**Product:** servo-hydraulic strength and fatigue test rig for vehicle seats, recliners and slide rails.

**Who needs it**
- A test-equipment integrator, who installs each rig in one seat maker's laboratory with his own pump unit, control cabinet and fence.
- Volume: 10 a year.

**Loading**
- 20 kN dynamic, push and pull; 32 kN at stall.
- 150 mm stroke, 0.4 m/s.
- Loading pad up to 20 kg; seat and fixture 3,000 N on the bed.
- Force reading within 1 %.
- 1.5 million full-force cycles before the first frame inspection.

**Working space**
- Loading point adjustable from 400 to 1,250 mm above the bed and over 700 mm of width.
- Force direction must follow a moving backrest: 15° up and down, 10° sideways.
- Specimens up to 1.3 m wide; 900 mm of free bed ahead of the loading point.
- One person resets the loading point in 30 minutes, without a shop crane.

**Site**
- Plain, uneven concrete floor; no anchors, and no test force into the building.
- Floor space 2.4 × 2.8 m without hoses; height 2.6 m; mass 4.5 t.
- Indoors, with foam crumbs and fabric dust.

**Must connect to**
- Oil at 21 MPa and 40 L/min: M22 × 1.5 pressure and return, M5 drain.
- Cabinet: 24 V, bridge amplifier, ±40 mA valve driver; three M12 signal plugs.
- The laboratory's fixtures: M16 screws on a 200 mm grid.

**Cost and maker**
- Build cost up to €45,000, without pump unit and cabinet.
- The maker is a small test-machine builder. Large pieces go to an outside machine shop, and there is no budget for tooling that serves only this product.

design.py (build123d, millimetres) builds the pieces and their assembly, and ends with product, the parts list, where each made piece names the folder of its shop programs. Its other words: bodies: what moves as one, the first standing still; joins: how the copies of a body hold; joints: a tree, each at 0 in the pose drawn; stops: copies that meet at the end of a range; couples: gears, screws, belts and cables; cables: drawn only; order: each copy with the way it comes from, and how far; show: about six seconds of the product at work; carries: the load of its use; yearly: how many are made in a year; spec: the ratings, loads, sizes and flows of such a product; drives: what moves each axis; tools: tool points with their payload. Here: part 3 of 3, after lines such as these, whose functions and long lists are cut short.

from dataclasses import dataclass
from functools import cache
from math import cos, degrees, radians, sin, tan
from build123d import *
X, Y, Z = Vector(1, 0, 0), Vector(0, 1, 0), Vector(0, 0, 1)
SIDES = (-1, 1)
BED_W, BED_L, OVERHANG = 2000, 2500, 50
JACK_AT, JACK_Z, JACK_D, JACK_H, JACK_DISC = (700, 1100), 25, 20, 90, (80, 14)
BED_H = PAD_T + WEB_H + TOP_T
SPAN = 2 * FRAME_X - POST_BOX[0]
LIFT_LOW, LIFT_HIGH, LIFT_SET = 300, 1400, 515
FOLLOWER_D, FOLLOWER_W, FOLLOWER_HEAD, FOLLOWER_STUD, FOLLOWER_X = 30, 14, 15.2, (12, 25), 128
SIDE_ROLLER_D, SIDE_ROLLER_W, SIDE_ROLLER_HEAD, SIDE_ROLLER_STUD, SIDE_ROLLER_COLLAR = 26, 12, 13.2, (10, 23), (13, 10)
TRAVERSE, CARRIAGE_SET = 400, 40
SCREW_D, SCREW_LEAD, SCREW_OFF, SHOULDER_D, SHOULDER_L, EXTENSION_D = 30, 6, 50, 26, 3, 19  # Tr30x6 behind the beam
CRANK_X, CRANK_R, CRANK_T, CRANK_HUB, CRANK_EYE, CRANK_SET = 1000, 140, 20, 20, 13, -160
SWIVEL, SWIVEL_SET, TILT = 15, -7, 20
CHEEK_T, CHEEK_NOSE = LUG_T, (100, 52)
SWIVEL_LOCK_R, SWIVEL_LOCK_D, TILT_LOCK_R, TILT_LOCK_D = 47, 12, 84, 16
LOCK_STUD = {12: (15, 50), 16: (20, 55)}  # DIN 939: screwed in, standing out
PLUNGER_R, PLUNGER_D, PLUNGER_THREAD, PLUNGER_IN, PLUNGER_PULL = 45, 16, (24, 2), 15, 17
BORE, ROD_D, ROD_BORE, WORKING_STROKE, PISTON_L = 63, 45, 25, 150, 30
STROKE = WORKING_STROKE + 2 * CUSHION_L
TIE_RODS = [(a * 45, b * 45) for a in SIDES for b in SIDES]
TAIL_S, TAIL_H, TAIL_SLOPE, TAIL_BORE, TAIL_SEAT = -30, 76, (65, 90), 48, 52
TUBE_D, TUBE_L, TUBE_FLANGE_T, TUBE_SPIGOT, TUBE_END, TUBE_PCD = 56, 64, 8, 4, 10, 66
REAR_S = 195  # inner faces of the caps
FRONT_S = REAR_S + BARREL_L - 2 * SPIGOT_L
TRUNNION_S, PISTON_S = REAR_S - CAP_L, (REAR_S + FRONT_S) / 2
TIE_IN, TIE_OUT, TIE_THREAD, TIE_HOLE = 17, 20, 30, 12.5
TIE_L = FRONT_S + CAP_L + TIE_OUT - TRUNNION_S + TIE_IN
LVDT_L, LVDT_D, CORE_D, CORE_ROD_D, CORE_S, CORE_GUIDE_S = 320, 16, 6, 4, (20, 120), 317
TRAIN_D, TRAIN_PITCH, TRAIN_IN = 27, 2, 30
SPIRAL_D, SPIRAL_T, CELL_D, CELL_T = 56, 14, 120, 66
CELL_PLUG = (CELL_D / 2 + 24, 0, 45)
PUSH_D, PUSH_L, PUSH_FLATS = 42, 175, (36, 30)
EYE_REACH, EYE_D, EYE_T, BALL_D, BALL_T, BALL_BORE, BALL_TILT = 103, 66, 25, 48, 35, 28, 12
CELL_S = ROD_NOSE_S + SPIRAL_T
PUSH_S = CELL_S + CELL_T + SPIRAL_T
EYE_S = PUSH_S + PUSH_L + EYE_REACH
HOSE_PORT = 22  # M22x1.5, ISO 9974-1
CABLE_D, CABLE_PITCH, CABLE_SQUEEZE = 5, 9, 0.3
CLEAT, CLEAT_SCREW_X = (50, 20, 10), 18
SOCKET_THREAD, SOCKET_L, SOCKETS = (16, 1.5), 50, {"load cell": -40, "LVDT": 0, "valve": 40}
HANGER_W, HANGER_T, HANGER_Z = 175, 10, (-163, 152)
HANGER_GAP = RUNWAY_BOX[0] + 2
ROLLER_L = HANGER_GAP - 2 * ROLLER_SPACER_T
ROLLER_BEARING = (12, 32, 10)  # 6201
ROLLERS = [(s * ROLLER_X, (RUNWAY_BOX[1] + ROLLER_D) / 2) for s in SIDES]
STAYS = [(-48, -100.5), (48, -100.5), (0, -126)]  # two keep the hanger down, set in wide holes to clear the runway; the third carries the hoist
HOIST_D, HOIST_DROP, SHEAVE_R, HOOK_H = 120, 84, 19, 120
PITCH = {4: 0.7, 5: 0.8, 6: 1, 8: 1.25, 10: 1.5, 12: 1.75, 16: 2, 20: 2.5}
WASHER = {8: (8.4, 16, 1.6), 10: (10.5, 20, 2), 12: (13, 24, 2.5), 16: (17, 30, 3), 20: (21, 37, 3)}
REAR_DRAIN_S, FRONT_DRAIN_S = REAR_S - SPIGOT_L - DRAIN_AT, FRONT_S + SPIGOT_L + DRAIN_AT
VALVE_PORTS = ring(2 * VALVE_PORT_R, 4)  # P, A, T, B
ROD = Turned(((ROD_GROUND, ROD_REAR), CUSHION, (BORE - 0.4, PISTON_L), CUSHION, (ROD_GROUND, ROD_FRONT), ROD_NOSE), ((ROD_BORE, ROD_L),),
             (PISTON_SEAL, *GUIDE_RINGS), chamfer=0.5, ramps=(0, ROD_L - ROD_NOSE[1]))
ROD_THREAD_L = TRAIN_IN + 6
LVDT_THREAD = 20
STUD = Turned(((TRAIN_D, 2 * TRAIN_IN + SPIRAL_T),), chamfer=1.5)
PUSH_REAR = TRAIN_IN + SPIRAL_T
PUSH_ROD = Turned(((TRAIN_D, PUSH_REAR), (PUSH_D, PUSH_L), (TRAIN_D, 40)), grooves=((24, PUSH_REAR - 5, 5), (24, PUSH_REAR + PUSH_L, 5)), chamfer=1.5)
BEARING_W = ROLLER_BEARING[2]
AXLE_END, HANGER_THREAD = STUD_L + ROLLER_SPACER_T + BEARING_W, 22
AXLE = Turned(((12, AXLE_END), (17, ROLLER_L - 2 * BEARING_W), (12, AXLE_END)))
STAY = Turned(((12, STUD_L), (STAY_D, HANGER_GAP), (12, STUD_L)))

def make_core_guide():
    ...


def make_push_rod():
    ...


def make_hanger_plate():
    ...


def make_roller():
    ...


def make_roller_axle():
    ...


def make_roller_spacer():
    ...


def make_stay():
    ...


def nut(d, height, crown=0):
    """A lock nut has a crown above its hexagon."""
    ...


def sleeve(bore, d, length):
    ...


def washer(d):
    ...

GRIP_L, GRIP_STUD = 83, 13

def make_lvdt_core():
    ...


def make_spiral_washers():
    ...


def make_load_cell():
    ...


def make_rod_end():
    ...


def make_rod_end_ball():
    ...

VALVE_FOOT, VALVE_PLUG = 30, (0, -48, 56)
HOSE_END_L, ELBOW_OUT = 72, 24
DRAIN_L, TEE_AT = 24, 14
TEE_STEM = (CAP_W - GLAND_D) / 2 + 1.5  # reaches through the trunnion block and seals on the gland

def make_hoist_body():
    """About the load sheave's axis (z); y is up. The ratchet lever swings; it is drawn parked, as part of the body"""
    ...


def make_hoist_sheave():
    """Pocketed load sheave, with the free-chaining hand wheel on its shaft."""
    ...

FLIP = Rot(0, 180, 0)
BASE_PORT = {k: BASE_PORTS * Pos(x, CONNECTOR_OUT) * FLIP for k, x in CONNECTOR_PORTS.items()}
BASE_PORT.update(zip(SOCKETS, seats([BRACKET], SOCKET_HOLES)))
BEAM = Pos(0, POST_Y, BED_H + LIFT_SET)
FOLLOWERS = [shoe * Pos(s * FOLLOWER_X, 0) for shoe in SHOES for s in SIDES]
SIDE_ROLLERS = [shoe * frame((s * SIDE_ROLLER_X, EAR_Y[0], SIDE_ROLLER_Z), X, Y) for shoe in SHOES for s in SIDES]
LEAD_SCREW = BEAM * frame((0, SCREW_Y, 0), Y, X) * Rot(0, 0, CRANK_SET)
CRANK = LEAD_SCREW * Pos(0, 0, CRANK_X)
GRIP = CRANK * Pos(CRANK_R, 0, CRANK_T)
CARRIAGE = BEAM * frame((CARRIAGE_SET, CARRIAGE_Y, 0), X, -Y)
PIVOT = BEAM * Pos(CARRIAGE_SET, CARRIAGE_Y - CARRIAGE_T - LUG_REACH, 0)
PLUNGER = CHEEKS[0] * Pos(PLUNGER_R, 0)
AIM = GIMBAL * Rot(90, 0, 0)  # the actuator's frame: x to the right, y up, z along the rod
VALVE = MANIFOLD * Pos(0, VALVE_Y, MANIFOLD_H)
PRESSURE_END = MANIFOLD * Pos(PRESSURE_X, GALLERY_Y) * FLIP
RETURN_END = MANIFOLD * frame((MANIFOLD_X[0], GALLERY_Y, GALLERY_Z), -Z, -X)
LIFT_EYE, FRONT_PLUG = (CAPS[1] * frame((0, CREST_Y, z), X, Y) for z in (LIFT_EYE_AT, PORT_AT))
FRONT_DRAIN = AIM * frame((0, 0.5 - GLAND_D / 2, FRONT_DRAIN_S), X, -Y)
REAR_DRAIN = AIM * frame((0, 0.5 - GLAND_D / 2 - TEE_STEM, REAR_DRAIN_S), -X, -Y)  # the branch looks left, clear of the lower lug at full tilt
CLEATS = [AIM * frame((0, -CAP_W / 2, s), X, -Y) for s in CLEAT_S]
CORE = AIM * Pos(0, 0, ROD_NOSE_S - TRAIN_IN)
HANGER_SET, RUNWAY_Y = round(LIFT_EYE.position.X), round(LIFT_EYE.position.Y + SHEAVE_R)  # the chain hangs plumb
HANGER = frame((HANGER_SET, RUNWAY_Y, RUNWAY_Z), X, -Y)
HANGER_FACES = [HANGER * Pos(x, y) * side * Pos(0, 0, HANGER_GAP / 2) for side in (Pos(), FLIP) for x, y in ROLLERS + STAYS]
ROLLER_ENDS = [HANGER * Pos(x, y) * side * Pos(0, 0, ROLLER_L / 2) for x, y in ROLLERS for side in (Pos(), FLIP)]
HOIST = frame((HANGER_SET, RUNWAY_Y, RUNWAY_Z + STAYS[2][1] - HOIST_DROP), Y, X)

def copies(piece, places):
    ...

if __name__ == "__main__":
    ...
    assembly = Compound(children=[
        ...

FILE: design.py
        CORE * make_lvdt_core(),  # LVDT core-1
        CORE * FLIP * nut(CORE_ROD_D, 3.2),  # Core nut-1
        AIM * Pos(0, 0, CORE_GUIDE_S) * make_core_guide(),  # Core guide-1
        *copies(make_spiral_washers(), [AIM * Pos(0, 0, s - SPIRAL_T) for s in (CELL_S, PUSH_S)]),  # Spiral washers
        AIM * Pos(0, 0, CELL_S) * make_load_cell(),  # Load cell-1
        AIM * Pos(0, 0, PUSH_S - PUSH_REAR) * make_push_rod(),  # Push rod-1
        AIM * Pos(0, 0, EYE_S) * make_rod_end(),  # Rod end-1
        AIM * Pos(0, 0, EYE_S) * make_rod_end_ball(),  # Rod end ball-1

        *copies(make_hanger_plate(), [HANGER * side * Pos(0, 0, HANGER_GAP / 2) for side in (Pos(), FLIP)]),  # Hanger plate
        *copies(make_roller_axle(), [HANGER * Pos(x, y, -AXLE.length / 2) for x, y in ROLLERS]),  # Roller axle
        *copies(make_stay(), [HANGER * Pos(x, y, -STAY.length / 2) for x, y in STAYS]),  # Stay
        *copies(washer(12), [face * Pos(0, 0, HANGER_T) for face in HANGER_FACES]),  # Hanger washer
        *copies(nut(12, 10.8, 3.6), [face * Pos(0, 0, HANGER_T + WASHER[12][2]) for face in HANGER_FACES]),  # Hanger nut
        *copies(make_roller(), [HANGER * Pos(x, y, -ROLLER_L / 2) for x, y in ROLLERS]),  # Roller
        *copies(make_roller_spacer(), ROLLER_ENDS),  # Roller spacer
        *copies(sleeve(ROLLER_BEARING[0], 18.4, BEARING_W), [end * Pos(0, 0, -BEARING_W) for end in ROLLER_ENDS]),  # Inner ring
        *copies(sleeve(19, ROLLER_BEARING[1], BEARING_W), [end * Pos(0, 0, -BEARING_W) for end in ROLLER_ENDS]),  # Outer ring
        HOIST * make_hoist_body(),  # Hoist body-1
        HOIST * make_hoist_sheave(),  # Hoist sheave-1
    ])


# ---------------------------------------------------------------- product

S235, S355, C45, ALLOY = "mild steel S235", "structural steel S355", "steel C45", "alloy steel 42CrMo4"
HARD_NBR = "rubber NBR 90 Shore A"  # the O-rings have no back-up rings
WHITE, SLATE, BLACKENED, ZINC = "#dfe6e8 paint", "#27363d paint", "blackened steel", "zinc steel"


def made(material, finish, *names, **more):
    return {name: {"folder": name.lower().replace(" ", "_"), "material": material, "finish": finish, **more} for name in names}


def bought(sold_as, *names, **more):
    return {name: {"bought": sold_as, **more} for name in names}


def thread(male, d, pitch, z0, z1, x=0, y=0):
    return {"male": male, "d": d, "pitch": pitch, "from": [x, y, z0], "to": [x, y, z1]}


def stud_threads(d):
    screwed_in, standing_out = LOCK_STUD[d]
    return [thread(True, d, PITCH[d], 0, -screwed_in), thread(True, d, PITCH[d], standing_out - 2 * d - 6, standing_out)]


def each(name, count, first=1):
    return [f"{name}-{k}" for k in range(first, first + count)]


def one(*names):
    return [f"{name}-1" for name in names]


def spot(place, x=0, y=0, z=0):
    return list((place * Pos(x, y, z)).position)


def way(place, x=0, y=0, z=1):
    return list((place * Pos(x, y, z)).position - place.position)


def put(names, direction=None, travel=80):
    return {"put": names, "from": list(direction), "travel": travel} if direction else {"put": names}


def via(body, place, at, heading):
    return [body, spot(place, *at), way(place, *heading)]


def joined(how, firsts, seconds):
    """Shares the first copies out evenly among the second."""
    return [[a, seconds[k * len(seconds) // len(firsts)], how] for k, a in enumerate(firsts)]


# Hexagon bolts and studs are class 10.9 and socket screws 12.9. Threads that stay shut in use and have no lock nut are set with
# medium threadlocker: screws, studs, tie rods and their nuts, grip spindle and rod end. Held by preload:
#   tilt lock nuts, 250 N m: 2.2 kN m; swivel lock nuts, 110 N m: 0.75 kN m, against 0.24 kN m of a hand at the rod's eye
# The locks hold the aim until the rod's eye is pinned to the specimen. For a test their nuts are backed off half a turn, where they
# stay by their prevailing torque, and the plunger is pulled: the actuator is then a strut that swivels at both ends,
# and the chain, left a little slack, catches its nose when the specimen breaks.
PIECES = {
    **made(S235, "#55676e paint", "Bed top"),
    **made(S235, SLATE, "Front skirt", "Rear skirt", "Side skirt", "Long rib", "Cross rib", "Corner pad", "Middle pad", "Jack plate", "Socket bracket"),
    **made(S355, WHITE, "Foot plate", "Leg", "Post", "Rail pad", "Side member", "End cap", "Top beam", "Runway", "Hanger plate"),
    **made(S355, WHITE, "Crossbeam", "Guide plate", "Beam pad", "Shoe", "Carriage plate", "Yoke", "Bearing block"),
    **made("steel DC01", ZINC, "Pivot shim"),
    **made("aluminium 5052-H32", "black paint", "Rating plate"),
    **made(C45, ZINC, "Rail", "Gib", "Lug", "Bridge", "Cheek", "Connector block", "Transfer pipe", "LVDT tube", "Roller spacer"),
    **made(C45, ZINC, "Roller axle", threads=[thread(True, 12, PITCH[12], z, z + HANGER_THREAD) for z in (0, AXLE.length - HANGER_THREAD)]),
    **made(C45, ZINC, "Stay", threads=[thread(True, 12, PITCH[12], z, z + HANGER_THREAD) for z in (0, STAY.length - HANGER_THREAD)]),
    **made(C45, BLACKENED, "End stop", "Roller", "Gland"),
    **made(C45, BLACKENED, "Crank", threads=[thread(False, 10, PITCH[10], CRANK_T, 0, CRANK_R)]),
    **made(C45, ZINC, "Trunnion block", threads=[thread(False, 12, PITCH[12], TRUNNION_S, TRUNNION_S - TIE_IN - 3, *p) for p in TIE_RODS]),
    **made(ALLOY, BLACKENED, "Cylinder cap", "Front cap", "Pivot pin"),
    **made(ALLOY, "nickel", "Barrel"),
    **made(ALLOY, BLACKENED, "Tie rod", threads=[thread(True, 12, PITCH[12], z, z + TIE_THREAD) for z in (0, TIE_L - TIE_THREAD)]),
    **made(ALLOY, "chrome", "Piston rod", threads=[thread(False, TRAIN_D, TRAIN_PITCH, ROD.length, ROD.length - ROD_THREAD_L)]),
    **made(ALLOY, BLACKENED, "Stud", threads=[thread(True, TRAIN_D, TRAIN_PITCH, 0, STUD.length)]),
    **made(ALLOY, BLACKENED, "Push rod", threads=[thread(True, TRAIN_D, TRAIN_PITCH, *z) for z in ((0, PUSH_REAR), (PUSH_REAR + PUSH_L, PUSH_ROD.length))]),
    **made("brass C360", "brass", "Clamp pad"),
    **made("acetal (POM)", "white plastic", "Core guide"),
    **made("aluminium 7075-T6", "aluminium", "Manifold"),
    **made("PA12", "black plastic", "Cable clamp"),
    **made(S355, WHITE, "Beam end plate"),

    **bought("ISO4017 M20x60", "Foot bolt"), **bought("ISO7089 M20", "Foot washer"),
    **bought("ISO4017 M16x55", "Beam bolt", finish=BLACKENED), **bought("ISO4017 M16x40", "Shoe bolt", finish=BLACKENED),
    **bought("ISO7089 M16", "Beam washer", "Shoe washer", finish=BLACKENED),
    **bought("ISO4017 M16x30", "Clamp screw"), **bought("ISO4035 M16", "Clamp lock nut"), **bought("ISO4035 M12x1.5", "Follower nut"),
    **bought("ISO4035 M10x1", "Side roller nut"), **bought("ISO7089 M10", "Side roller washer"),
    **bought("ISO4017 M8x16", "Earth bolt"), **bought("ISO7089 M8", "Earth washer"),
    **bought("ISO4762 M12x25", "Rail screw"), **bought("ISO4762 M12x30", "Lug screw"), **bought("ISO4762 M12x35", "Cheek screw"),
    **bought("ISO4762 M12x50", "Gib screw"), **bought("ISO4762 M12x55", "End stop screw"),
    **bought("ISO4762 M10x40", "Yoke screw"), **bought("ISO4762 M10x80", "Connector screw"),
    **bought("ISO4762 M8x10", "Stop screw"), **bought("ISO4762 M8x20", "Bracket screw"), **bought("ISO4762 M8x25", "Gland screw"),
    **bought("ISO4762 M8x35", "Block screw"), **bought("ISO4762 M8x45", "Valve screw"),

    **bought("ISO4762 M6x20", "Pin screw"), **bought("ISO4762 M6x25", "Flange screw"), **bought("ISO4762 M6x45", "Manifold screw"),
    **bought("ISO4762 M5x16", "Tube screw", "Cable clamp screw"), **bought("ISO4032 M4", "Core nut"),
    **bought("ISO7089 M12", "Follower washer", "Tie washer", "Hanger washer"),
    **bought("ISO4032 M12x1.75 class 10", "Tie nut"), **bought("ISO7040 M12", "Hanger nut"),
    **bought("ISO2338 16x50", "Foot dowel"), **bought("ISO2338 16x35", "Rail dowel"),
    **bought("ISO2338 8x24", "Lug dowel", "Cheek dowel"), **bought("ISO2338 6x16", "Port dowel"), **bought("ISO2338 6x40", "Crank pin"),
    **bought("BEARING 6201", "Inner ring", "Outer ring"), **bought("BEARING 6204", "Screw inner ring", "Screw outer ring"),
    **bought("ORING 70x3", "Barrel O-ring", material=HARD_NBR), **bought("ORING 58x3", "Gland O-ring", material=HARD_NBR),
    **bought("ORING 13x2", "Pipe O-ring", material=HARD_NBR), **bought("ORING 10x2", "Port O-ring", material=HARD_NBR),
    **bought("hardened washer DIN 6340 M12", "Swivel washer", material="steel", finish=BLACKENED, grams=33),
    **bought("hardened washer DIN 6340 M16", "Tilt washer", material="steel", finish=BLACKENED, grams=64),
    **bought("stud bolt DIN 939 M12x50", "Swivel lock screw", material="steel", finish=BLACKENED, grams=50, threads=stud_threads(SWIVEL_LOCK_D)),
    **bought("stud bolt DIN 939 M16x55", "Tilt lock screw", material="steel", finish=BLACKENED, grams=102, threads=stud_threads(TILT_LOCK_D)),
    **bought("all-metal lock nut DIN 980 M12, class 10", "Swivel lock nut", material="steel", finish=BLACKENED, grams=16, threads=[thread(False, 12, PITCH[12], 0, 12.5)]),
    **bought("all-metal lock nut DIN 980 M16, class 10", "Tilt lock nut", material="steel", finish=BLACKENED, grams=36, threads=[thread(False, 16, PITCH[16], 0, 16)]),
    **bought("spring index plunger with rest position, hardened 16 mm pin, M24x2", "Plunger body", material="steel", finish=BLACKENED, grams=140,
             threads=[thread(True, *PLUNGER_THREAD, 0.5, CHEEK_T)]),
    **bought("spring index plunger with rest position, hardened 16 mm pin, M24x2", "Plunger pin", material="steel", finish=BLACKENED, grams=85),
    # Under their preload the spherical bearings have no play; a hair of it is drawn
    **bought("spherical plain bearing GE25, PTFE-lined, sealed, 51 kN", "Pivot bush", material="steel", finish="steel", grams=62),
    **bought("spherical plain bearing GE25, PTFE-lined, sealed, 51 kN", "Pivot ball", material="steel", finish="steel", grams=58),
    **bought("levelling foot M20 with hexagon socket, 80 mm disc, 40 kN", "Levelling foot", material="steel", finish=ZINC, grams=600,
             threads=[thread(True, JACK_D, PITCH[JACK_D], JACK_DISC[1], JACK_H)]),
    **bought("eccentric cam follower bearing KRVE26, sealed, cylindrical", "Side roller stud", material="steel", finish="steel", grams=42,
             threads=[thread(True, SIDE_ROLLER_STUD[0], 1, SIDE_ROLLER_COLLAR[1] + 1, SIDE_ROLLER_STUD[1])]),
    **bought("eccentric cam follower bearing KRVE26, sealed, cylindrical", "Side roller ring", material="steel", finish="steel", grams=22),
    **bought("grease nipple DIN 71412 A M6", "Grease nipple", material="steel", finish=ZINC, grams=3, threads=[thread(True, 6, PITCH[6], 0, -5.5)]),
    **bought("revolving handle DIN 98 E25, M10", "Grip spindle", material="steel", finish=ZINC, grams=60, threads=[thread(True, 10, PITCH[10], 0, -GRIP_STUD)]),
    **bought("revolving handle DIN 98 E25, M10", "Grip", material="steel", finish=BLACKENED, grams=140),
    **bought("cam follower bearing KR30, sealed, cylindrical", "Follower stud", material="steel", finish="steel", grams=55, threads=[thread(True, 12, 1.5, 12, FOLLOWER_STUD[1])]),
    **bought("cam follower bearing KR30, sealed, cylindrical", "Follower ring", material="steel", finish="steel", grams=33),
    **bought("long T-slot nut DIN 508 L M16x18", "T-nut", material="steel", finish=BLACKENED, grams=170, threads=[thread(False, 16, PITCH[16], 10, -10)]),
    **bought("lead screw Tr30x6 with machined ends and bronze flange nut", "Lead screw", material="steel", finish="steel", grams=6500),
    **bought("lead screw Tr30x6 with machined ends and bronze flange nut", "Lead nut", material="bronze", finish="bronze", grams=400),
    # Piston seal and rod seal are each a PTFE ring on an O-ring, drawn as one
    **bought("piston seal 63x52x4.2, PTFE-faced NBR, 400 bar", "Piston seal", material="rubber NBR", finish="black rubber", grams=6),
    **bought("rod step seal 45x56x4.2, PTFE-faced NBR, 400 bar", "Rod seal", material="rubber NBR", finish="black rubber", grams=5),
    **bought("double-lip wiper seal 45x53x5, NBR", "Wiper", material="rubber NBR", finish="black rubber", grams=4),
    **bought("split piston guide ring 63x4x1.55, bronze-filled PTFE", "Guide ring", material="PTFE", finish="brown plastic", grams=4, flexible=True),
    **bought("plain bearing bush 45x50x30, steel-backed, PTFE-lined", "Rod bearing", material="bronze", finish="bronze", grams=83),
    **bought("in-cylinder LVDT position sensor, 180 mm, 24 V, 0-10 V", "LVDT", material="stainless steel", finish="stainless steel", grams=390,
             threads=[thread(True, LVDT_THREAD, 1.5, 0, TUBE_END)]),
    **bought("LVDT core on M4 extension rod", "LVDT core", material="stainless steel", finish="stainless steel", grams=60, threads=[thread(True, CORE_ROD_D, PITCH[CORE_ROD_D], -10, 8)]),
    **bought("pair of spiral preload washers for M27 studs", "Spiral washers", material="steel", finish=BLACKENED, grams=200),  # two ramped rings, drawn as one
    **bought("fatigue-rated pancake load cell 50 kN, class 0.05, 700 ohm, 10 V, six-wire", "Load cell", material="steel", finish="steel", grams=4300,
             threads=[thread(False, TRAIN_D, TRAIN_PITCH, 0, CELL_T)]),
    **bought("rod end bearing 28 mm, M27x2, PTFE-lined, preloaded", "Rod end", material="steel", finish=BLACKENED, grams=720, threads=[thread(False, TRAIN_D, TRAIN_PITCH, -EYE_REACH, 51 - EYE_REACH)]),
    **bought("rod end bearing 28 mm, M27x2, PTFE-lined, preloaded", "Rod end ball", material="steel", finish="steel", grams=240),
    **bought("two-stage servo valve ISO 10372-04, 40 L/min, 315 bar, 40 mA", "Servo valve", material="aluminium", finish="black paint", grams=1050),
    **bought("diaphragm accumulator 0.25 L, 250 bar, M22x1.5", "Accumulator", material="steel", finish="#b9c4c0 paint", grams=1400, threads=[thread(True, HOSE_PORT, 1.5, 0, -14)]),
    # A hose fitting is an adapter, a union nut and a crimped tail, and each plug comes off its socket; each is one piece here
    **bought("straight hose fitting DN12, 24 degree cone, M22x1.5 stud with seal", "Hose end", material="steel", finish=BLACKENED, grams=230, threads=[thread(True, HOSE_PORT, 1.5, 0, -14)]),
    **bought("adjustable elbow hose fitting DN12, M22x1.5 stud with seal", "Hose elbow", material="steel", finish=BLACKENED, grams=340, threads=[thread(True, HOSE_PORT, 1.5, 0, -14)]),
    **bought("screw plug DIN 908 M12x1.5 with seal", "Gallery plug", material="steel", finish=BLACKENED, grams=16, threads=[thread(True, 12, 1.5, 0, -10)]),
    **bought("push-in fitting M5 with sealing ring, 6 mm tube", "Drain fitting", material="brass", finish="nickel", grams=8, threads=[thread(True, 5, PITCH[5], 0, -5)]),
    **bought("long push-in swivel tee M5 with sealing ring, 6 mm tube", "Drain tee", material="brass", finish="nickel", grams=16, threads=[thread(True, 5, PITCH[5], -TEE_STEM, -TEE_STEM - 5)]),
    **{name: {"bought": f"screened M12 feed-through socket with plug, {keyed}, 2 A", "material": "brass", "finish": "nickel", "grams": 60,
              "threads": [thread(True, *SOCKET_THREAD, 0, -12)]}
       for name, keyed in (("Cell socket", "8-pin, A-coded"), ("Signal socket", "5-pin, B-coded"), ("Valve socket", "4-pin, D-coded"))},
    **bought("eye bolt M16, grade 80, 1500 kg", "Lifting eye", material="steel", finish=ZINC, grams=280, threads=[thread(True, 16, PITCH[16], 0, -27)]),
    **bought("swivel load hook 750 kg", "Hook", material="steel", finish=BLACKENED, grams=300),  # it has a spring latch, which isn't drawn
    **bought("lug-mounted lever chain hoist 750 kg with spur gearing, load brake and overload clutch set to 3.5 kN", "Hoist body", material="steel", finish="#c9a81c paint", grams=5200),
    **bought("lug-mounted lever chain hoist 750 kg with spur gearing, load brake and overload clutch set to 3.5 kN", "Hoist sheave", material="steel", finish=BLACKENED, grams=1000),
}

BODIES = {
    "frame": one("Bed top"),
    "beam": [*one("Crossbeam", "Guide plate", "Stop screw"), *each("Beam end plate", 2), *each("Beam pad", 2), *each("Shoe", 2), *each("Shoe washer", 8), *each("Shoe bolt", 8),
             *each("Follower stud", 4), *each("Follower washer", 4), *each("Follower nut", 4),
             *each("Side roller stud", 4), *each("Side roller washer", 4), *each("Side roller nut", 4),
             *each("T-nut", 8), *each("Beam washer", 8), *each("Beam bolt", 8), *each("Bearing block", 2), *each("Block screw", 4), *each("Screw outer ring", 2)],
    **{f"follower {k}": [f"Follower ring-{k}"] for k in range(1, len(FOLLOWERS) + 1)},
    **{f"side roller {k}": [f"Side roller ring-{k}"] for k in range(1, len(SIDE_ROLLERS) + 1)},
    "crank": [*one("Lead screw", "Crank", "Crank pin", "Grip spindle"), *each("Screw inner ring", 2)],
    "grip": one("Grip"),
    "carriage": [*one("Carriage plate", "Yoke", "Lead nut"), *each("Gib", 2), *each("Gib screw", 8), *each("Grease nipple", 4), *each("Clamp pad", 4), *each("Clamp screw", 4),
                 *each("Clamp lock nut", 4), *each("Yoke screw", 2), *each("Flange screw", 6), *each("Lug", 2), *each("Lug screw", 6), *each("Lug dowel", 4),
                 *each("Pivot pin", 2), *each("Pivot shim", 2), *each("Pivot ball", 2), *each("Pin screw", 6)],
    "gimbal": [*each("Bridge", 2), *each("Cheek", 2), *each("Cheek screw", 8), *each("Cheek dowel", 4), *each("Pivot bush", 2),
               *each("Pivot pin", 2, 3), *each("Pivot shim", 2, 3), *each("Pivot ball", 2, 3), *each("Pin screw", 6, 7),
               *each("Swivel washer", 2), *each("Swivel lock screw", 2), *each("Swivel lock nut", 2), "Plunger body-1"],
    "plunger": one("Plunger pin"),
    "cylinder": [*one("Trunnion block", "Cylinder cap", "Front cap", "Barrel", "LVDT tube", "LVDT", "Manifold", "Transfer pipe", "Servo valve", "Accumulator",
                      "Hose elbow", "Drain tee", "Lifting eye", "Hook"), "Hose end-3", "Drain fitting-2", *each("Gallery plug", 2),
                 *each("Pivot bush", 2, 3), *each("Tilt washer", 2), *each("Tilt lock screw", 2), *each("Tilt lock nut", 2), *each("Port dowel", 2), *each("Barrel O-ring", 2),
                 *each("Gland", 2), *each("Gland O-ring", 2), *each("Rod bearing", 2), *each("Rod seal", 2), *each("Wiper", 2), *each("Gland screw", 12),
                 *each("Tie rod", 4), *each("Tie washer", 4), *each("Tie nut", 4), *each("Tube screw", 4), *each("Manifold screw", 4),
                 *each("Pipe O-ring", 2), *each("Port O-ring", 5), *each("Valve screw", 4), *each("Cable clamp", 2), *each("Cable clamp screw", 4)],
    "rod": [*one("Piston rod", "Piston seal", "Stud", "LVDT core", "Core nut", "Core guide", "Load cell", "Push rod", "Rod end"), *each("Guide ring", 2), *each("Spiral washers", 2)],
    "ball": one("Rod end ball"),
    "hanger": [*each("Hanger plate", 2), *each("Roller axle", 2), *each("Stay", 3), *each("Hanger washer", 10), *each("Hanger nut", 10),
               *each("Roller spacer", 4), *each("Inner ring", 4), "Hoist body-1"],
    "left roller": ["Roller-1", *each("Outer ring", 2)],
    "right roller": ["Roller-2", *each("Outer ring", 2, 3)],
    "sheave": one("Hoist sheave"),
}

SKIRTS = [*one("Front skirt", "Rear skirt"), *each("Side skirt", 2)]
JOINS = [  # welds are MAG fillets
    *joined("weld", SKIRTS + each("Long rib", 4) + each("Cross rib", 5), one("Bed top")),
    *[[a, b, "weld"] for a in each("Side skirt", 2) + each("Long rib", 4) for b in SKIRTS[:2]],
    *[[a, b, "weld"] for a in each("Cross rib", 5) for b in SKIRTS[2:]],
    *joined("weld", each("Corner pad", 4), SKIRTS[2:]),
    *joined("weld", each("Middle pad", 5), [SKIRTS[0], "Cross rib-3", *SKIRTS[1:]]),
    *joined("weld", each("Jack plate", 4), ["Long rib-1", "Long rib-4"]),
    *joined("weld", each("Jack plate", 4), 2 * SKIRTS[:2]),
    *[j for tube in ("Leg", "Post") for end in ("Foot plate", "Side member") for j in joined("weld", each(tube, 2), each(end, 2))],
    *joined("weld", each("Rail pad", 2), each("Post", 2)),
    *joined("weld", each("End cap", 4), each("Side member", 2)),
    *[[a, b, "weld"] for a in one("Top beam", "Runway") for b in each("Side member", 2)],
    # The fillets along each beam pad's upper and lower edge have legs of 8 mm, and run round its outer corners without a stop
    *joined("weld", ["Guide plate-1", *each("Beam end plate", 2), *each("Beam pad", 2)], one("Crossbeam")),
    ["Rating plate-1", "Leg-2", "glue"],
    # Dowels and the crank pin are m6 in H7 holes, set with retaining compound; they are drawn at their nominal size
    *joined("press", each("Foot dowel", 4), one("Bed top")),
    *[j for name in ("Rail", "Post") for j in joined("press", each("Rail dowel", 10), each(name, 2))],
    *joined("press", each("Lug dowel", 4), one("Carriage plate")),
    *joined("press", each("Cheek dowel", 4), each("Cheek", 2)),
    *joined("press", each("Port dowel", 2), one("Cylinder cap")),
    *joined("press", each("Screw inner ring", 2), one("Lead screw")),
    *joined("press", each("Screw outer ring", 2), each("Bearing block", 2)),
    *joined("press", each("Pivot ball", 4), each("Pivot pin", 4)),
    *joined("press", each("Pivot bush", 4), each("Bridge", 2) + 2 * one("Trunnion block")),
    *joined("press", each("Rod bearing", 2), each("Gland", 2)),
    *joined("press", each("Outer ring", 4), each("Roller", 2)),
    *joined("press", each("Pivot pin", 4), each("Lug", 2) + each("Cheek", 2)),
    ["Crank pin-1", "Crank-1", "press"],
    ["Core guide-1", "LVDT core-1", "press"],
    ["Hook-1", "Lifting eye-1", "linked"],  # the hook swings in the eye and comes off; it counts with the cylinder
]

LIFT_RANGE = [LIFT_LOW - LIFT_SET, LIFT_HIGH - LIFT_SET]
TRAVERSE_RANGE = [s * TRAVERSE - CARRIAGE_SET for s in SIDES]
SWIVEL_RANGE = [s * SWIVEL - SWIVEL_SET for s in SIDES]
HANGER_RANGE = [s * (SPAN - HANGER_W) / 2 - HANGER_SET for s in SIDES]
FORE, AFT, LEFT, RIGHT = way(AIM), way(AIM, z=-1), way(AIM, -1, 0, 0), way(AIM, 1, 0, 0)
# Each range is the joint's own. Near the ends of the lift, the bed and the hoist meet the actuator before the tilt's stops do.
# holds_by names one clamp of several (eight T-nuts, four pads, two swivel and two tilt locks); they are slackened before a move
JOINTS = [
    {"name": "lift", "type": "slide", "on": "frame", "moves": "beam", "at": spot(BEAM), "axis": Z, "range": LIFT_RANGE, "holds_by": ["T-nut-1", "Rail-1"]},
    *[{"name": f"follower {k}", "type": "hinge", "on": "beam", "moves": f"follower {k}", "at": spot(at, z=-FOLLOWER_HEAD / 2), "axis": X} for k, at in enumerate(FOLLOWERS, 1)],
    *[{"name": f"side roller {k}", "type": "hinge", "on": "beam", "moves": f"side roller {k}", "at": spot(at, z=-SIDE_ROLLER_HEAD / 2), "axis": Y} for k, at in enumerate(SIDE_ROLLERS, 1)],
    {"name": "traverse", "type": "slide", "on": "beam", "moves": "carriage", "at": spot(CARRIAGE), "axis": X, "range": TRAVERSE_RANGE, "holds_by": ["Clamp pad-1", "Guide plate-1"]},
    {"name": "crank", "type": "hinge", "on": "beam", "moves": "crank", "at": spot(LEAD_SCREW), "axis": X},
    {"name": "grip", "type": "hinge", "on": "crank", "moves": "grip", "at": spot(GRIP, z=GRIP_L / 2), "axis": X},
    {"name": "swivel", "type": "hinge", "on": "carriage", "moves": "gimbal", "at": spot(PIVOT), "axis": Z, "range": SWIVEL_RANGE, "holds_by": ["Swivel washer-1", "Lug-1"]},
    {"name": "plunger", "type": "slide", "on": "gimbal", "moves": "plunger", "at": spot(PLUNGER, z=CHEEK_T), "axis": LEFT, "range": [0, PLUNGER_PULL],
     "holds_by": one("Plunger pin", "Plunger body")},
    {"name": "tilt", "type": "hinge", "on": "gimbal", "moves": "cylinder", "at": spot(PIVOT), "axis": LEFT, "range": [-TILT, TILT],
     "after": {"plunger": PLUNGER_PULL}, "holds_by": ["Tilt washer-1", "Cheek-1"]},
    {"name": "stroke", "type": "slide", "on": "cylinder", "moves": "rod", "at": spot(AIM, z=PISTON_S), "axis": FORE, "range": [-STROKE / 2, STROKE / 2]},
    {"name": "rod eye", "type": "ball", "on": "rod", "moves": "ball", "at": spot(AIM, z=EYE_S), "axis": RIGHT, "range": [-BALL_TILT, BALL_TILT]},
    {"name": "hanger", "type": "slide", "on": "frame", "moves": "hanger", "at": spot(HANGER), "axis": X, "range": HANGER_RANGE},
    *[{"name": name, "type": "hinge", "on": "hanger", "moves": name, "at": spot(HANGER, *at), "axis": Y} for name, at in zip(("left roller", "right roller"), ROLLERS)],
    {"name": "hoist", "type": "hinge", "on": "hanger", "moves": "sheave", "at": spot(HOIST), "axis": X, "holds_by": one("Hoist sheave", "Hoist body")},
]
END_STOPS = [
    *[{"joint": "lift", "at": at, "between": ["Shoe-1", stop]} for at, stop in zip(LIFT_RANGE, each("End stop", 2))],
    *[{"joint": "traverse", "at": at, "between": ["Yoke-1", stop]} for at, stop in zip(TRAVERSE_RANGE, one("Beam pad", "Stop screw"))],
    *[{"joint": "plunger", "at": at, "between": one("Plunger pin", "Plunger body")} for at in (0, PLUNGER_PULL)],
    *[{"joint": "swivel", "at": at, "between": ["Swivel lock screw-1", "Lug-1"]} for at in SWIVEL_RANGE],
    *[{"joint": "tilt", "at": s * TILT, "between": ["Tilt lock screw-1", "Cheek-1"]} for s in SIDES],
    *[{"joint": "stroke", "at": s * STROKE / 2, "between": ["Piston rod-1", gland]} for s, gland in zip(SIDES, each("Gland", 2))],
    *[{"joint": "hanger", "at": at, "between": ["Hanger plate-1", side]} for at, side in zip(HANGER_RANGE, each("Side member", 2))],
]
COUPLES = [
    {"follows": "crank", "drive": "traverse", "ratio": -360 / SCREW_LEAD, "between": one("Lead screw", "Lead nut"), "unit": True},
    {"follows": "left roller", "drive": "hanger", "between": ["Roller-1", "Runway-1"], "friction": True},
    {"follows": "right roller", "drive": "hanger", "between": ["Roller-2", "Runway-1"], "friction": True},
]


def side_frame_steps(k):
    return [put([f"Foot plate-{k}"]), put([f"Leg-{k}", f"Post-{k}"], Z), put([f"Rail pad-{k}"], X if k == 1 else -X), put([f"Side member-{k}"], Z),
            put([f"End cap-{2 * k - 1}"], -Y), put([f"End cap-{2 * k}"], Y)]


def cap_steps(k, cap):
    out, back = (AFT, FORE) if k == 1 else (FORE, AFT)
    return [put([f"Gland-{k}"]), put([f"Rod seal-{k}"], back), put([f"Wiper-{k}"], out), put([f"Rod bearing-{k}"], back),
            put([f"Gland O-ring-{k}"], back), put(one(cap), back), put(each("Gland screw", 6, 6 * k - 5), out)]


def rail_steps(k):
    inward, pair = X if k == 1 else -X, 2 * k - 1
    upper, lower = (1, 3) if k == 1 else (7, 5)
    shoe = [put([f"Shoe-{k}"]), *[put([f"Follower stud-{n}", f"Follower ring-{n}"], -inward) for n in (pair, pair + 1)],
            put(each("Follower washer", 2, pair), inward), put(each("Follower nut", 2, pair), inward),
            *[put([f"Side roller stud-{n}", f"Side roller ring-{n}"], -Y) for n in (pair, pair + 1)],
            put(each("Side roller washer", 2, pair), Y), put(each("Side roller nut", 2, pair), Y)]
    return [put([f"Rail-{k}"], inward), put(each("Rail screw", 8, 8 * k - 7), inward), put(each("Rail dowel", 5, 5 * k - 4), inward),
            *[{"put": each("T-nut", 2, first), "path": [Z * -drop, inward * 60]} for first, drop in ((upper, 560), (lower, 310))],
            {"group": f"shoe {k}", "steps": shoe}, put([f"@shoe {k}"], inward),
            put(each("Beam washer", 4, 4 * k - 3), inward), put(each("Beam bolt", 4, 4 * k - 3), inward),
            put(each("End stop", 2, pair), inward), put(each("End stop screw", 2, pair), inward)]


def bearing_step(k, side):
    return put([f"Pivot bush-{k}", f"Pivot ball-{k}"], side)


def pin_steps(k, side):
    return [put([f"Pivot shim-{k}"], side), put([f"Pivot pin-{k}"], side), put(each("Pin screw", 3, 3 * k - 2), side)]


def cheek_steps(k):
    out = LEFT if k == 1 else RIGHT
    return [put(each("Cheek dowel", 2, 2 * k - 1), out), put(each("Cheek screw", 4, 4 * k - 3), out)]


def roller_steps(k):
    front, rear = 2 * k - 1, 2 * k
    return [put([f"Roller axle-{k}"]), put([f"Inner ring-{front}", f"Outer ring-{front}"], -Y), put([f"Roller-{k}"], Y, 130),
            put([f"Inner ring-{rear}", f"Outer ring-{rear}"], Y), put([f"Roller spacer-{front}"], -Y), put([f"Roller spacer-{rear}"], Y)]


# The holes for foot dowels and rail dowels are drilled and reamed through all their pieces at once, when these are aligned and bolted.
ORDER = [
    {"group": "bed", "steps": [put(one("Bed top")), put(each("Long rib", 4), -Z), put(each("Cross rib", 5), -Z, 250), put(SKIRTS[2:], -Z, 250),
                               put(SKIRTS[:2], -Z, 250), put(each("Jack plate", 4), -Z), put(each("Corner pad", 4) + each("Middle pad", 5), -Z)]},
    {"group": "base", "steps": [put(["@bed"]), put(each("Levelling foot", 4), -Z, 100)]},
    put(["@base"]),
    {"group": "left frame", "steps": side_frame_steps(1)},
    {"group": "right frame", "steps": side_frame_steps(2)},
    {"group": "portal", "steps": [put(["@left frame"]), put(one("Top beam", "Runway"), X), put(["@right frame"], X)]},
    put(["@portal"], Z, 200), put(each("Foot washer", 24), Z), put(each("Foot bolt", 24), Z), put(each("Foot dowel", 4), Z),
    put(one("Rating plate"), -Y), *rail_steps(1), *rail_steps(2),

    {"group": "beam", "steps": [put(one("Crossbeam")), put(["Beam end plate-1"], -X), put(["Beam end plate-2"], X),
                                put(one("Guide plate"), -Y), put(each("Beam pad", 2), Y)]},
    put(["@beam"], -Y, 400), put(each("Shoe washer", 8), Y), put(each("Shoe bolt", 8), Y),
    *[{"group": f"clamp {k}", "steps": [put([f"Clamp screw-{k}"]), put([f"Clamp lock nut-{k}"], Y)]} for k in range(1, 5)],
    {"group": "carriage", "steps": [put(one("Carriage plate")), put(each("Lug dowel", 4), -Y), put(each("Lug", 2), -Y), put(each("Lug screw", 6), Y),
                                    put(each("Clamp pad", 4), Y), *[put([f"@clamp {k}"], -Y) for k in range(1, 5)]]},
    put(["@carriage"], -Y, 200), put(["Gib-1"], -Z), put(["Gib-2"], Z), put(each("Gib screw", 8), -Y),
    put(each("Grease nipple", 2), -Z), put(each("Grease nipple", 2, 3), Z),
    *[{"group": f"block {k}", "steps": [put([f"Bearing block-{k}"]), put([f"Screw inner ring-{k}", f"Screw outer ring-{k}"], side)]} for k, side in ((1, X), (2, -X))],
    {"group": "feed", "steps": [put(one("Lead screw", "Lead nut")), put(one("Yoke"), -X, 600), put(each("Flange screw", 6), X),
                                put(["@block 1"], -X), put(["@block 2"], X, 450)]},
    {"put": ["@feed"], "path": [Y * 300]}, put(each("Block screw", 4) + one("Stop screw"), Y), put(each("Yoke screw", 2), -X),
    put(one("Crank"), X), put(one("Crank pin"), way(CRANK, 0, -1, 0)), put(one("Grip spindle", "Grip"), X),

    {"group": "rear cap", "steps": cap_steps(1, "Cylinder cap")},
    {"group": "front cap", "steps": cap_steps(2, "Front cap")},
    {"group": "rod", "steps": [put(one("Piston rod")), put(one("Piston seal"), AFT, 300), put(["Guide ring-1"], AFT, 300), put(["Guide ring-2"], FORE, 300)]},
    {"group": "barrel", "steps": [put(one("Barrel")), put(["Barrel O-ring-1"], AFT), put(["Barrel O-ring-2"], FORE)]},
    {"group": "manifold", "steps": [put(one("Manifold")), put(one("Port O-ring"), -Z), put(one("Gallery plug"), RIGHT), put(one("Hose elbow"), LEFT), put(["Hose end-3"], -Z)]},
    {"group": "pipe", "steps": [put(one("Transfer pipe")), put(["Pipe O-ring-1"], AFT), put(["Pipe O-ring-2"], FORE)]},
    {"group": "core", "steps": [put(one("LVDT core")), put(one("Core guide"), FORE, 250), put(one("Core nut"), FORE), put(one("Stud"), FORE)]},
    {"group": "actuator", "steps": [
        put(one("Trunnion block")), bearing_step(3, LEFT), bearing_step(4, RIGHT), put(each("Tie rod", 4), FORE),
        put(["@rear cap"], FORE, 400), put(["@barrel"], FORE, 300), put(["@rod"], FORE, 480),
        put(each("Port dowel", 2), Z), put(["@manifold"], Z, 220), put(each("Manifold screw", 4), Z), put(["@pipe"], FORE),
        put(["@front cap"], FORE, 220), put(each("Tie washer", 4), FORE), put(each("Tie nut", 4), FORE),
        put(one("LVDT tube"), AFT), put(each("Tube screw", 4), AFT), put(one("LVDT"), AFT, 330), put(["@core"], FORE, 570),
        put(["Gallery plug-2"], Z), put(one("Lifting eye"), Z), put(["Drain tee-1", "Drain fitting-2"], -Z)]},
    {"group": "gimbal", "steps": [put(["Cheek-1"]), put(each("Bridge", 2), RIGHT), *cheek_steps(1), put(["Cheek-2"], RIGHT), *cheek_steps(2),
                                  bearing_step(1, Z), bearing_step(2, -Z)]},
    put(["@gimbal"], -Y, 200), *pin_steps(1, Z), *pin_steps(2, -Z),
    *[put(each(name, 2), Z) for name in ("Swivel lock screw", "Swivel washer", "Swivel lock nut")],
    put(["@actuator"], FORE, 250), put(one("Plunger body", "Plunger pin"), LEFT), *pin_steps(3, LEFT), *pin_steps(4, RIGHT),
    *[put([f"{name}-{k}"], side) for k, side in ((1, LEFT), (2, RIGHT)) for name in ("Tilt lock screw", "Tilt washer", "Tilt lock nut")],
    put(["Spiral washers-1"], FORE), put(one("Load cell"), FORE),
    {"group": "push rod", "steps": [put(one("Push rod")), put(["Spiral washers-2"], AFT), put(one("Rod end", "Rod end ball"), FORE)]},
    put(["@push rod"], FORE),
    put(each("Port O-ring", 4, 2), Z), put(one("Servo valve", "Accumulator"), Z), put(each("Valve screw", 4), Z),
    put(each("Cable clamp", 2), -Z), put(each("Cable clamp screw", 4), -Z),

    *[{"group": f"roller {k}", "steps": roller_steps(k)} for k in (1, 2)],
    {"group": "hanger", "steps": [put(["Hanger plate-2"]), put(["@roller 1"], -Y), put(["@roller 2"], -Y), put(each("Stay", 3), -Y),
                                  put(each("Hanger washer", 5, 6), Y), put(each("Hanger nut", 5, 6), Y)]},
    put(["@hanger"], Y, 150), put(one("Hoist body", "Hoist sheave"), -Y, 400), put(["Hanger plate-1"], -Y),
    put(each("Hanger washer", 5), -Y), put(each("Hanger nut", 5), -Y),
    {"put": one("Hook"), "path": [way(LIFT_EYE, 0, 0, -7), way(LIFT_EYE, -28, 0, -21), way(LIFT_EYE, -40, 0, 0)]},
    put(one("Connector block"), Y), put(each("Connector screw", 2), Y, 120), put([*each("Hose end", 2), *one("Drain fitting")], X),
    put(one("Socket bracket"), Y), put(each("Bracket screw", 2), Y), put(one("Cell socket", "Signal socket", "Valve socket"), -X),
    put(one("Earth washer"), Y), put(one("Earth bolt"), Y),
]


def trailing(start, edge_x, reach, port, port_l, d):
    """A line that hangs from the actuator, passes over the bed's rear edge and lies in a loop on the floor, the slack for the lift."""
    here, (end_x, _, end_z), side = Pos(), spot(BASE_PORT[port], z=port_l), way(BASE_PORT[port])[0]
    return [*start, via("frame", here, (edge_x, BED_L / 2, BED_H + 28), (0.4, 0.8, -0.45)),
            via("frame", here, (edge_x + 90 + side * 240, BED_L / 2 + reach - 90, d / 2 + 4), (side * 0.8, 0.6, 0)),
            via("frame", here, (end_x + side * 40, BED_L / 2 + reach, d / 2 + 4), (side, 0, 0)),
            via("frame", here, (end_x + side * (40 + reach / 2), BED_L / 2 + reach / 2, end_z / 2), (0, -1, 0.2)),
            via("frame", BASE_PORT[port], (0, 0, port_l), (0, 0, -1))]


def clamped(cleat, groove, onward):
    """Through one of a cable clamp's grooves, forward (1) or rearward (-1)."""
    return [via("cylinder", CLEATS[cleat], (groove * CABLE_PITCH, s * onward * CLEAT[1] / 2, (CABLE_D - CABLE_SQUEEZE) / 2), (0, onward, 0)) for s in SIDES]


def hanging(groove, onward):
    """Through the rear clamp, and down in a bend."""
    return [*clamped(0, groove, onward), via("cylinder", CLEATS[0], (groove * CABLE_PITCH, onward * 29, 24), (0, 0, 1)),
            via("cylinder", AIM, (46 + groove * CABLE_PITCH, -230, 80), (0.15, -1, -0.6))]


# Supplies, from the pump unit and the cabinet, which stand apart and plug in behind the bed. Each of the three cables is screened
# and runs unbroken to a socket of its own coding; the screens pass through the sockets' shells and end in the cabinet.
#   oil, 21 MPa, 40 L/min: pressure hose > manifold and accumulator > servo valve > cylinder; back by the return hose, leakage by the drain tube
#   10 V, 15 mA, from the cabinet's bridge amplifier: cell socket > load cell lead, whose three pairs are excitation, sense and signal,
#     so that the force is read as a ratio
#   24 V, 25 mA, fused in the cabinet: signal socket > LVDT lead, whose second pair brings back the position as 0 to 10 V
#   +-40 mA, from the cabinet's valve driver: valve socket > valve lead, a pair for each coil
#   earth: the cabinet's 16 mm2 bonding wire goes under the earth bolt beside the connector block; no mains reaches the rig
# The cylinder has no brake and the rig no guard of its own: it runs behind a fence. The fence's door switch and the cabinet's
# stop button drop the pump contactor and the valve current, and dump the pressure.
CABLES = [
    {"name": "pressure hose", "d": 21, "finish": "black rubber",
     "through": trailing([via("cylinder", PRESSURE_END, (0, 0, HOSE_END_L), (0, 0, 1)), via("cylinder", AIM, (118, -110, 160), (0.12, -1, -0.2))], 210, 480, "pressure", HOSE_END_L, 21)},
    {"name": "return hose", "d": 21, "finish": "black rubber",
     "through": trailing([via("cylinder", RETURN_END, (HOSE_END_L, 0, ELBOW_OUT), (1, 0, 0)), via("cylinder", AIM, (-74, -110, 150), (0.2, -1, -0.35))], 25, 620, "return", HOSE_END_L, 21)},
    {"name": "drain tube", "d": 6, "finish": "white plastic",
     "through": trailing([via("cylinder", REAR_DRAIN, (0, 0, DRAIN_L), (0, 0, 1)), via("cylinder", AIM, (62, -230, 55), (0.15, -1, -0.6))], 100, 530, "drain", DRAIN_L, 6)},
    {"name": "drain link", "d": 6, "finish": "white plastic",
     "through": [via("cylinder", FRONT_DRAIN, (0, 0, DRAIN_L), (0, 0, 1)), via("cylinder", AIM, (-24, -110, FRONT_DRAIN_S - 40), (-0.2, 0, -1)),
                 via("cylinder", AIM, (-46, -80, REAR_DRAIN_S + 30), (0, 0.15, -1)), via("cylinder", REAR_DRAIN, (16, 0, TEE_AT), (-1, 0, 0))]},
    {"name": "LVDT lead", "d": CABLE_D, "finish": "light grey plastic",
     "through": trailing([via("cylinder", AIM, (0, -13.5, TAIL_S - TUBE_L - 5), (0, -1, 0)), via("cylinder", AIM, (0, -24, TAIL_S - TUBE_L - 5), (0, -1, 0)),
                          via("cylinder", AIM, (0, -41, -82), (0, 0, 1)), via("cylinder", AIM, (-18, -41, 57), (0, 0, 1)),
                          via("cylinder", AIM, (-18, -45.5, 69), (0, -0.88, 1)), via("cylinder", AIM, (-18, -60.5, 86), (0, -0.88, 1)),
                          via("cylinder", AIM, (-18, -65, 98), (0, 0, 1)), *hanging(-1, 1)],
                         65, 500, "LVDT", SOCKET_L, CABLE_D)},
    {"name": "valve lead", "d": CABLE_D, "finish": "grey plastic",
     "through": trailing([via("cylinder", VALVE, VALVE_PLUG, (0, -1, 0)), via("cylinder", AIM, (45, 110, 275), (0.6, -0.8, 0)),
                          via("cylinder", AIM, (75, -20, 285), (0, -1, 0)), via("cylinder", AIM, (22, -76, 235), (-0.7, 0, -0.7)), *hanging(0, -1)],
                         75, 540, "valve", SOCKET_L, CABLE_D)},
    {"name": "load cell lead", "d": CABLE_D, "finish": "light grey plastic",
     "through": trailing([via("rod", AIM * Pos(0, 0, CELL_S), CELL_PLUG, (1, 0, 0)), via("rod", AIM, (116, -45, CELL_S + 42), (0, -1, -0.1)),
                          via("cylinder", AIM, (60, -185, CELL_S - 60), (-0.4, 0, -1)), *clamped(1, 1, -1), *hanging(1, -1)],
                         85, 580, "load cell", SOCKET_L, CABLE_D)},
    {"name": "load chain", "d": 14, "finish": BLACKENED,  # link chain 5.6 x 17, drawn as a line
     "through": [via("hanger", HOIST, (-SHEAVE_R, 0, 0), (0, -1, 0)), via("cylinder", LIFT_EYE, (0, 0, HOOK_H), (0, 0, -1))]},
    {"name": "chain tail", "d": 14, "finish": BLACKENED,  # it grows as the beam rises
     "through": [via("hanger", HOIST, (SHEAVE_R, 0, 0), (0, -1, 0)), via("hanger", HOIST, (SHEAVE_R, -260, 0), (0, -1, 0))]},
]

OIL_WAYS = [spot(PRESSURE_END, z=HOSE_END_L - 5), spot(AIM, y=(BORE + ROD_D) / 4, z=REAR_S),  # where the valve's ports P, A, T and B lead
            spot(RETURN_END, HOSE_END_L - 5, 0, ELBOW_OUT), spot(AIM, y=(BORE + ROD_D) / 4, z=FRONT_S)]

product = {
    "name": "Servo-hydraulic strength and fatigue rig for vehicle seats",
    "yearly": 10,
    "pieces": PIECES,
    "bodies": BODIES,
    "joins": JOINS,
    "joints": JOINTS,
    "stops": END_STOPS,
    "couples": COUPLES,
    # 1,527 mm2 at 21 MPa stall at 32 kN; 20 kN are left at full flow; 40 L/min give 436 mm/s
    "drives": [{"joint": "stroke", "by": one("Barrel", "Piston rod"), "rated": 20000, "peak": 32000, "speed": 400, "brake": False}],
    "tools": [{"on": "Rod end-1", "at": spot(AIM, z=EYE_S), "payload_kg": 20}],
    "carries": [{"on": one("Bed top"), "newtons": 3000}],
    "cables": CABLES,
    "order": ORDER,
    "show": [
        {"move": {"lift": 600, "hoist": -degrees(600 / SHEAVE_R)}, "seconds": 1.4},
        {"move": {"traverse": -260, "hanger": -210, "swivel": -SWIVEL_SET, "plunger": PLUNGER_PULL}, "seconds": 1.2},
        {"move": {"tilt": -12}, "seconds": 0.6},
        *[{"move": {"stroke": s * 70}, "seconds": 0.5} for s in (1, -1, 1, 0)],
        {"move": {"tilt": 0}, "seconds": 0.5},
        {"move": {"traverse": 0, "hanger": 0, "swivel": 0, "plunger": 0}, "seconds": 0.9},
        {"move": {"lift": 0, "hoist": 0}, "seconds": 1},
    ],
    "spec": {
        "size": [None, None, 2290],
        "grams": 3550000,
        "volts": 24,
        "loads": [{"on": "Rod end-1", "newtons": 20000, "way": AFT, "at": spot(AIM, z=EYE_S)}, {"in": "Barrel-1", "bar": 210}],
        "work": [{"drive": "stroke", "by": "fluid", "out": "stroke", "travel": WORKING_STROKE, "newtons": 20000, "rated": 32000}],
        "flows": [{"of": "hydraulic oil", "bar": 210, "in": spot(VALVE, *port, 6), "out": far_end, "bore": 7} for port, far_end in zip(VALVE_PORTS, OIL_WAYS)],
    },
}
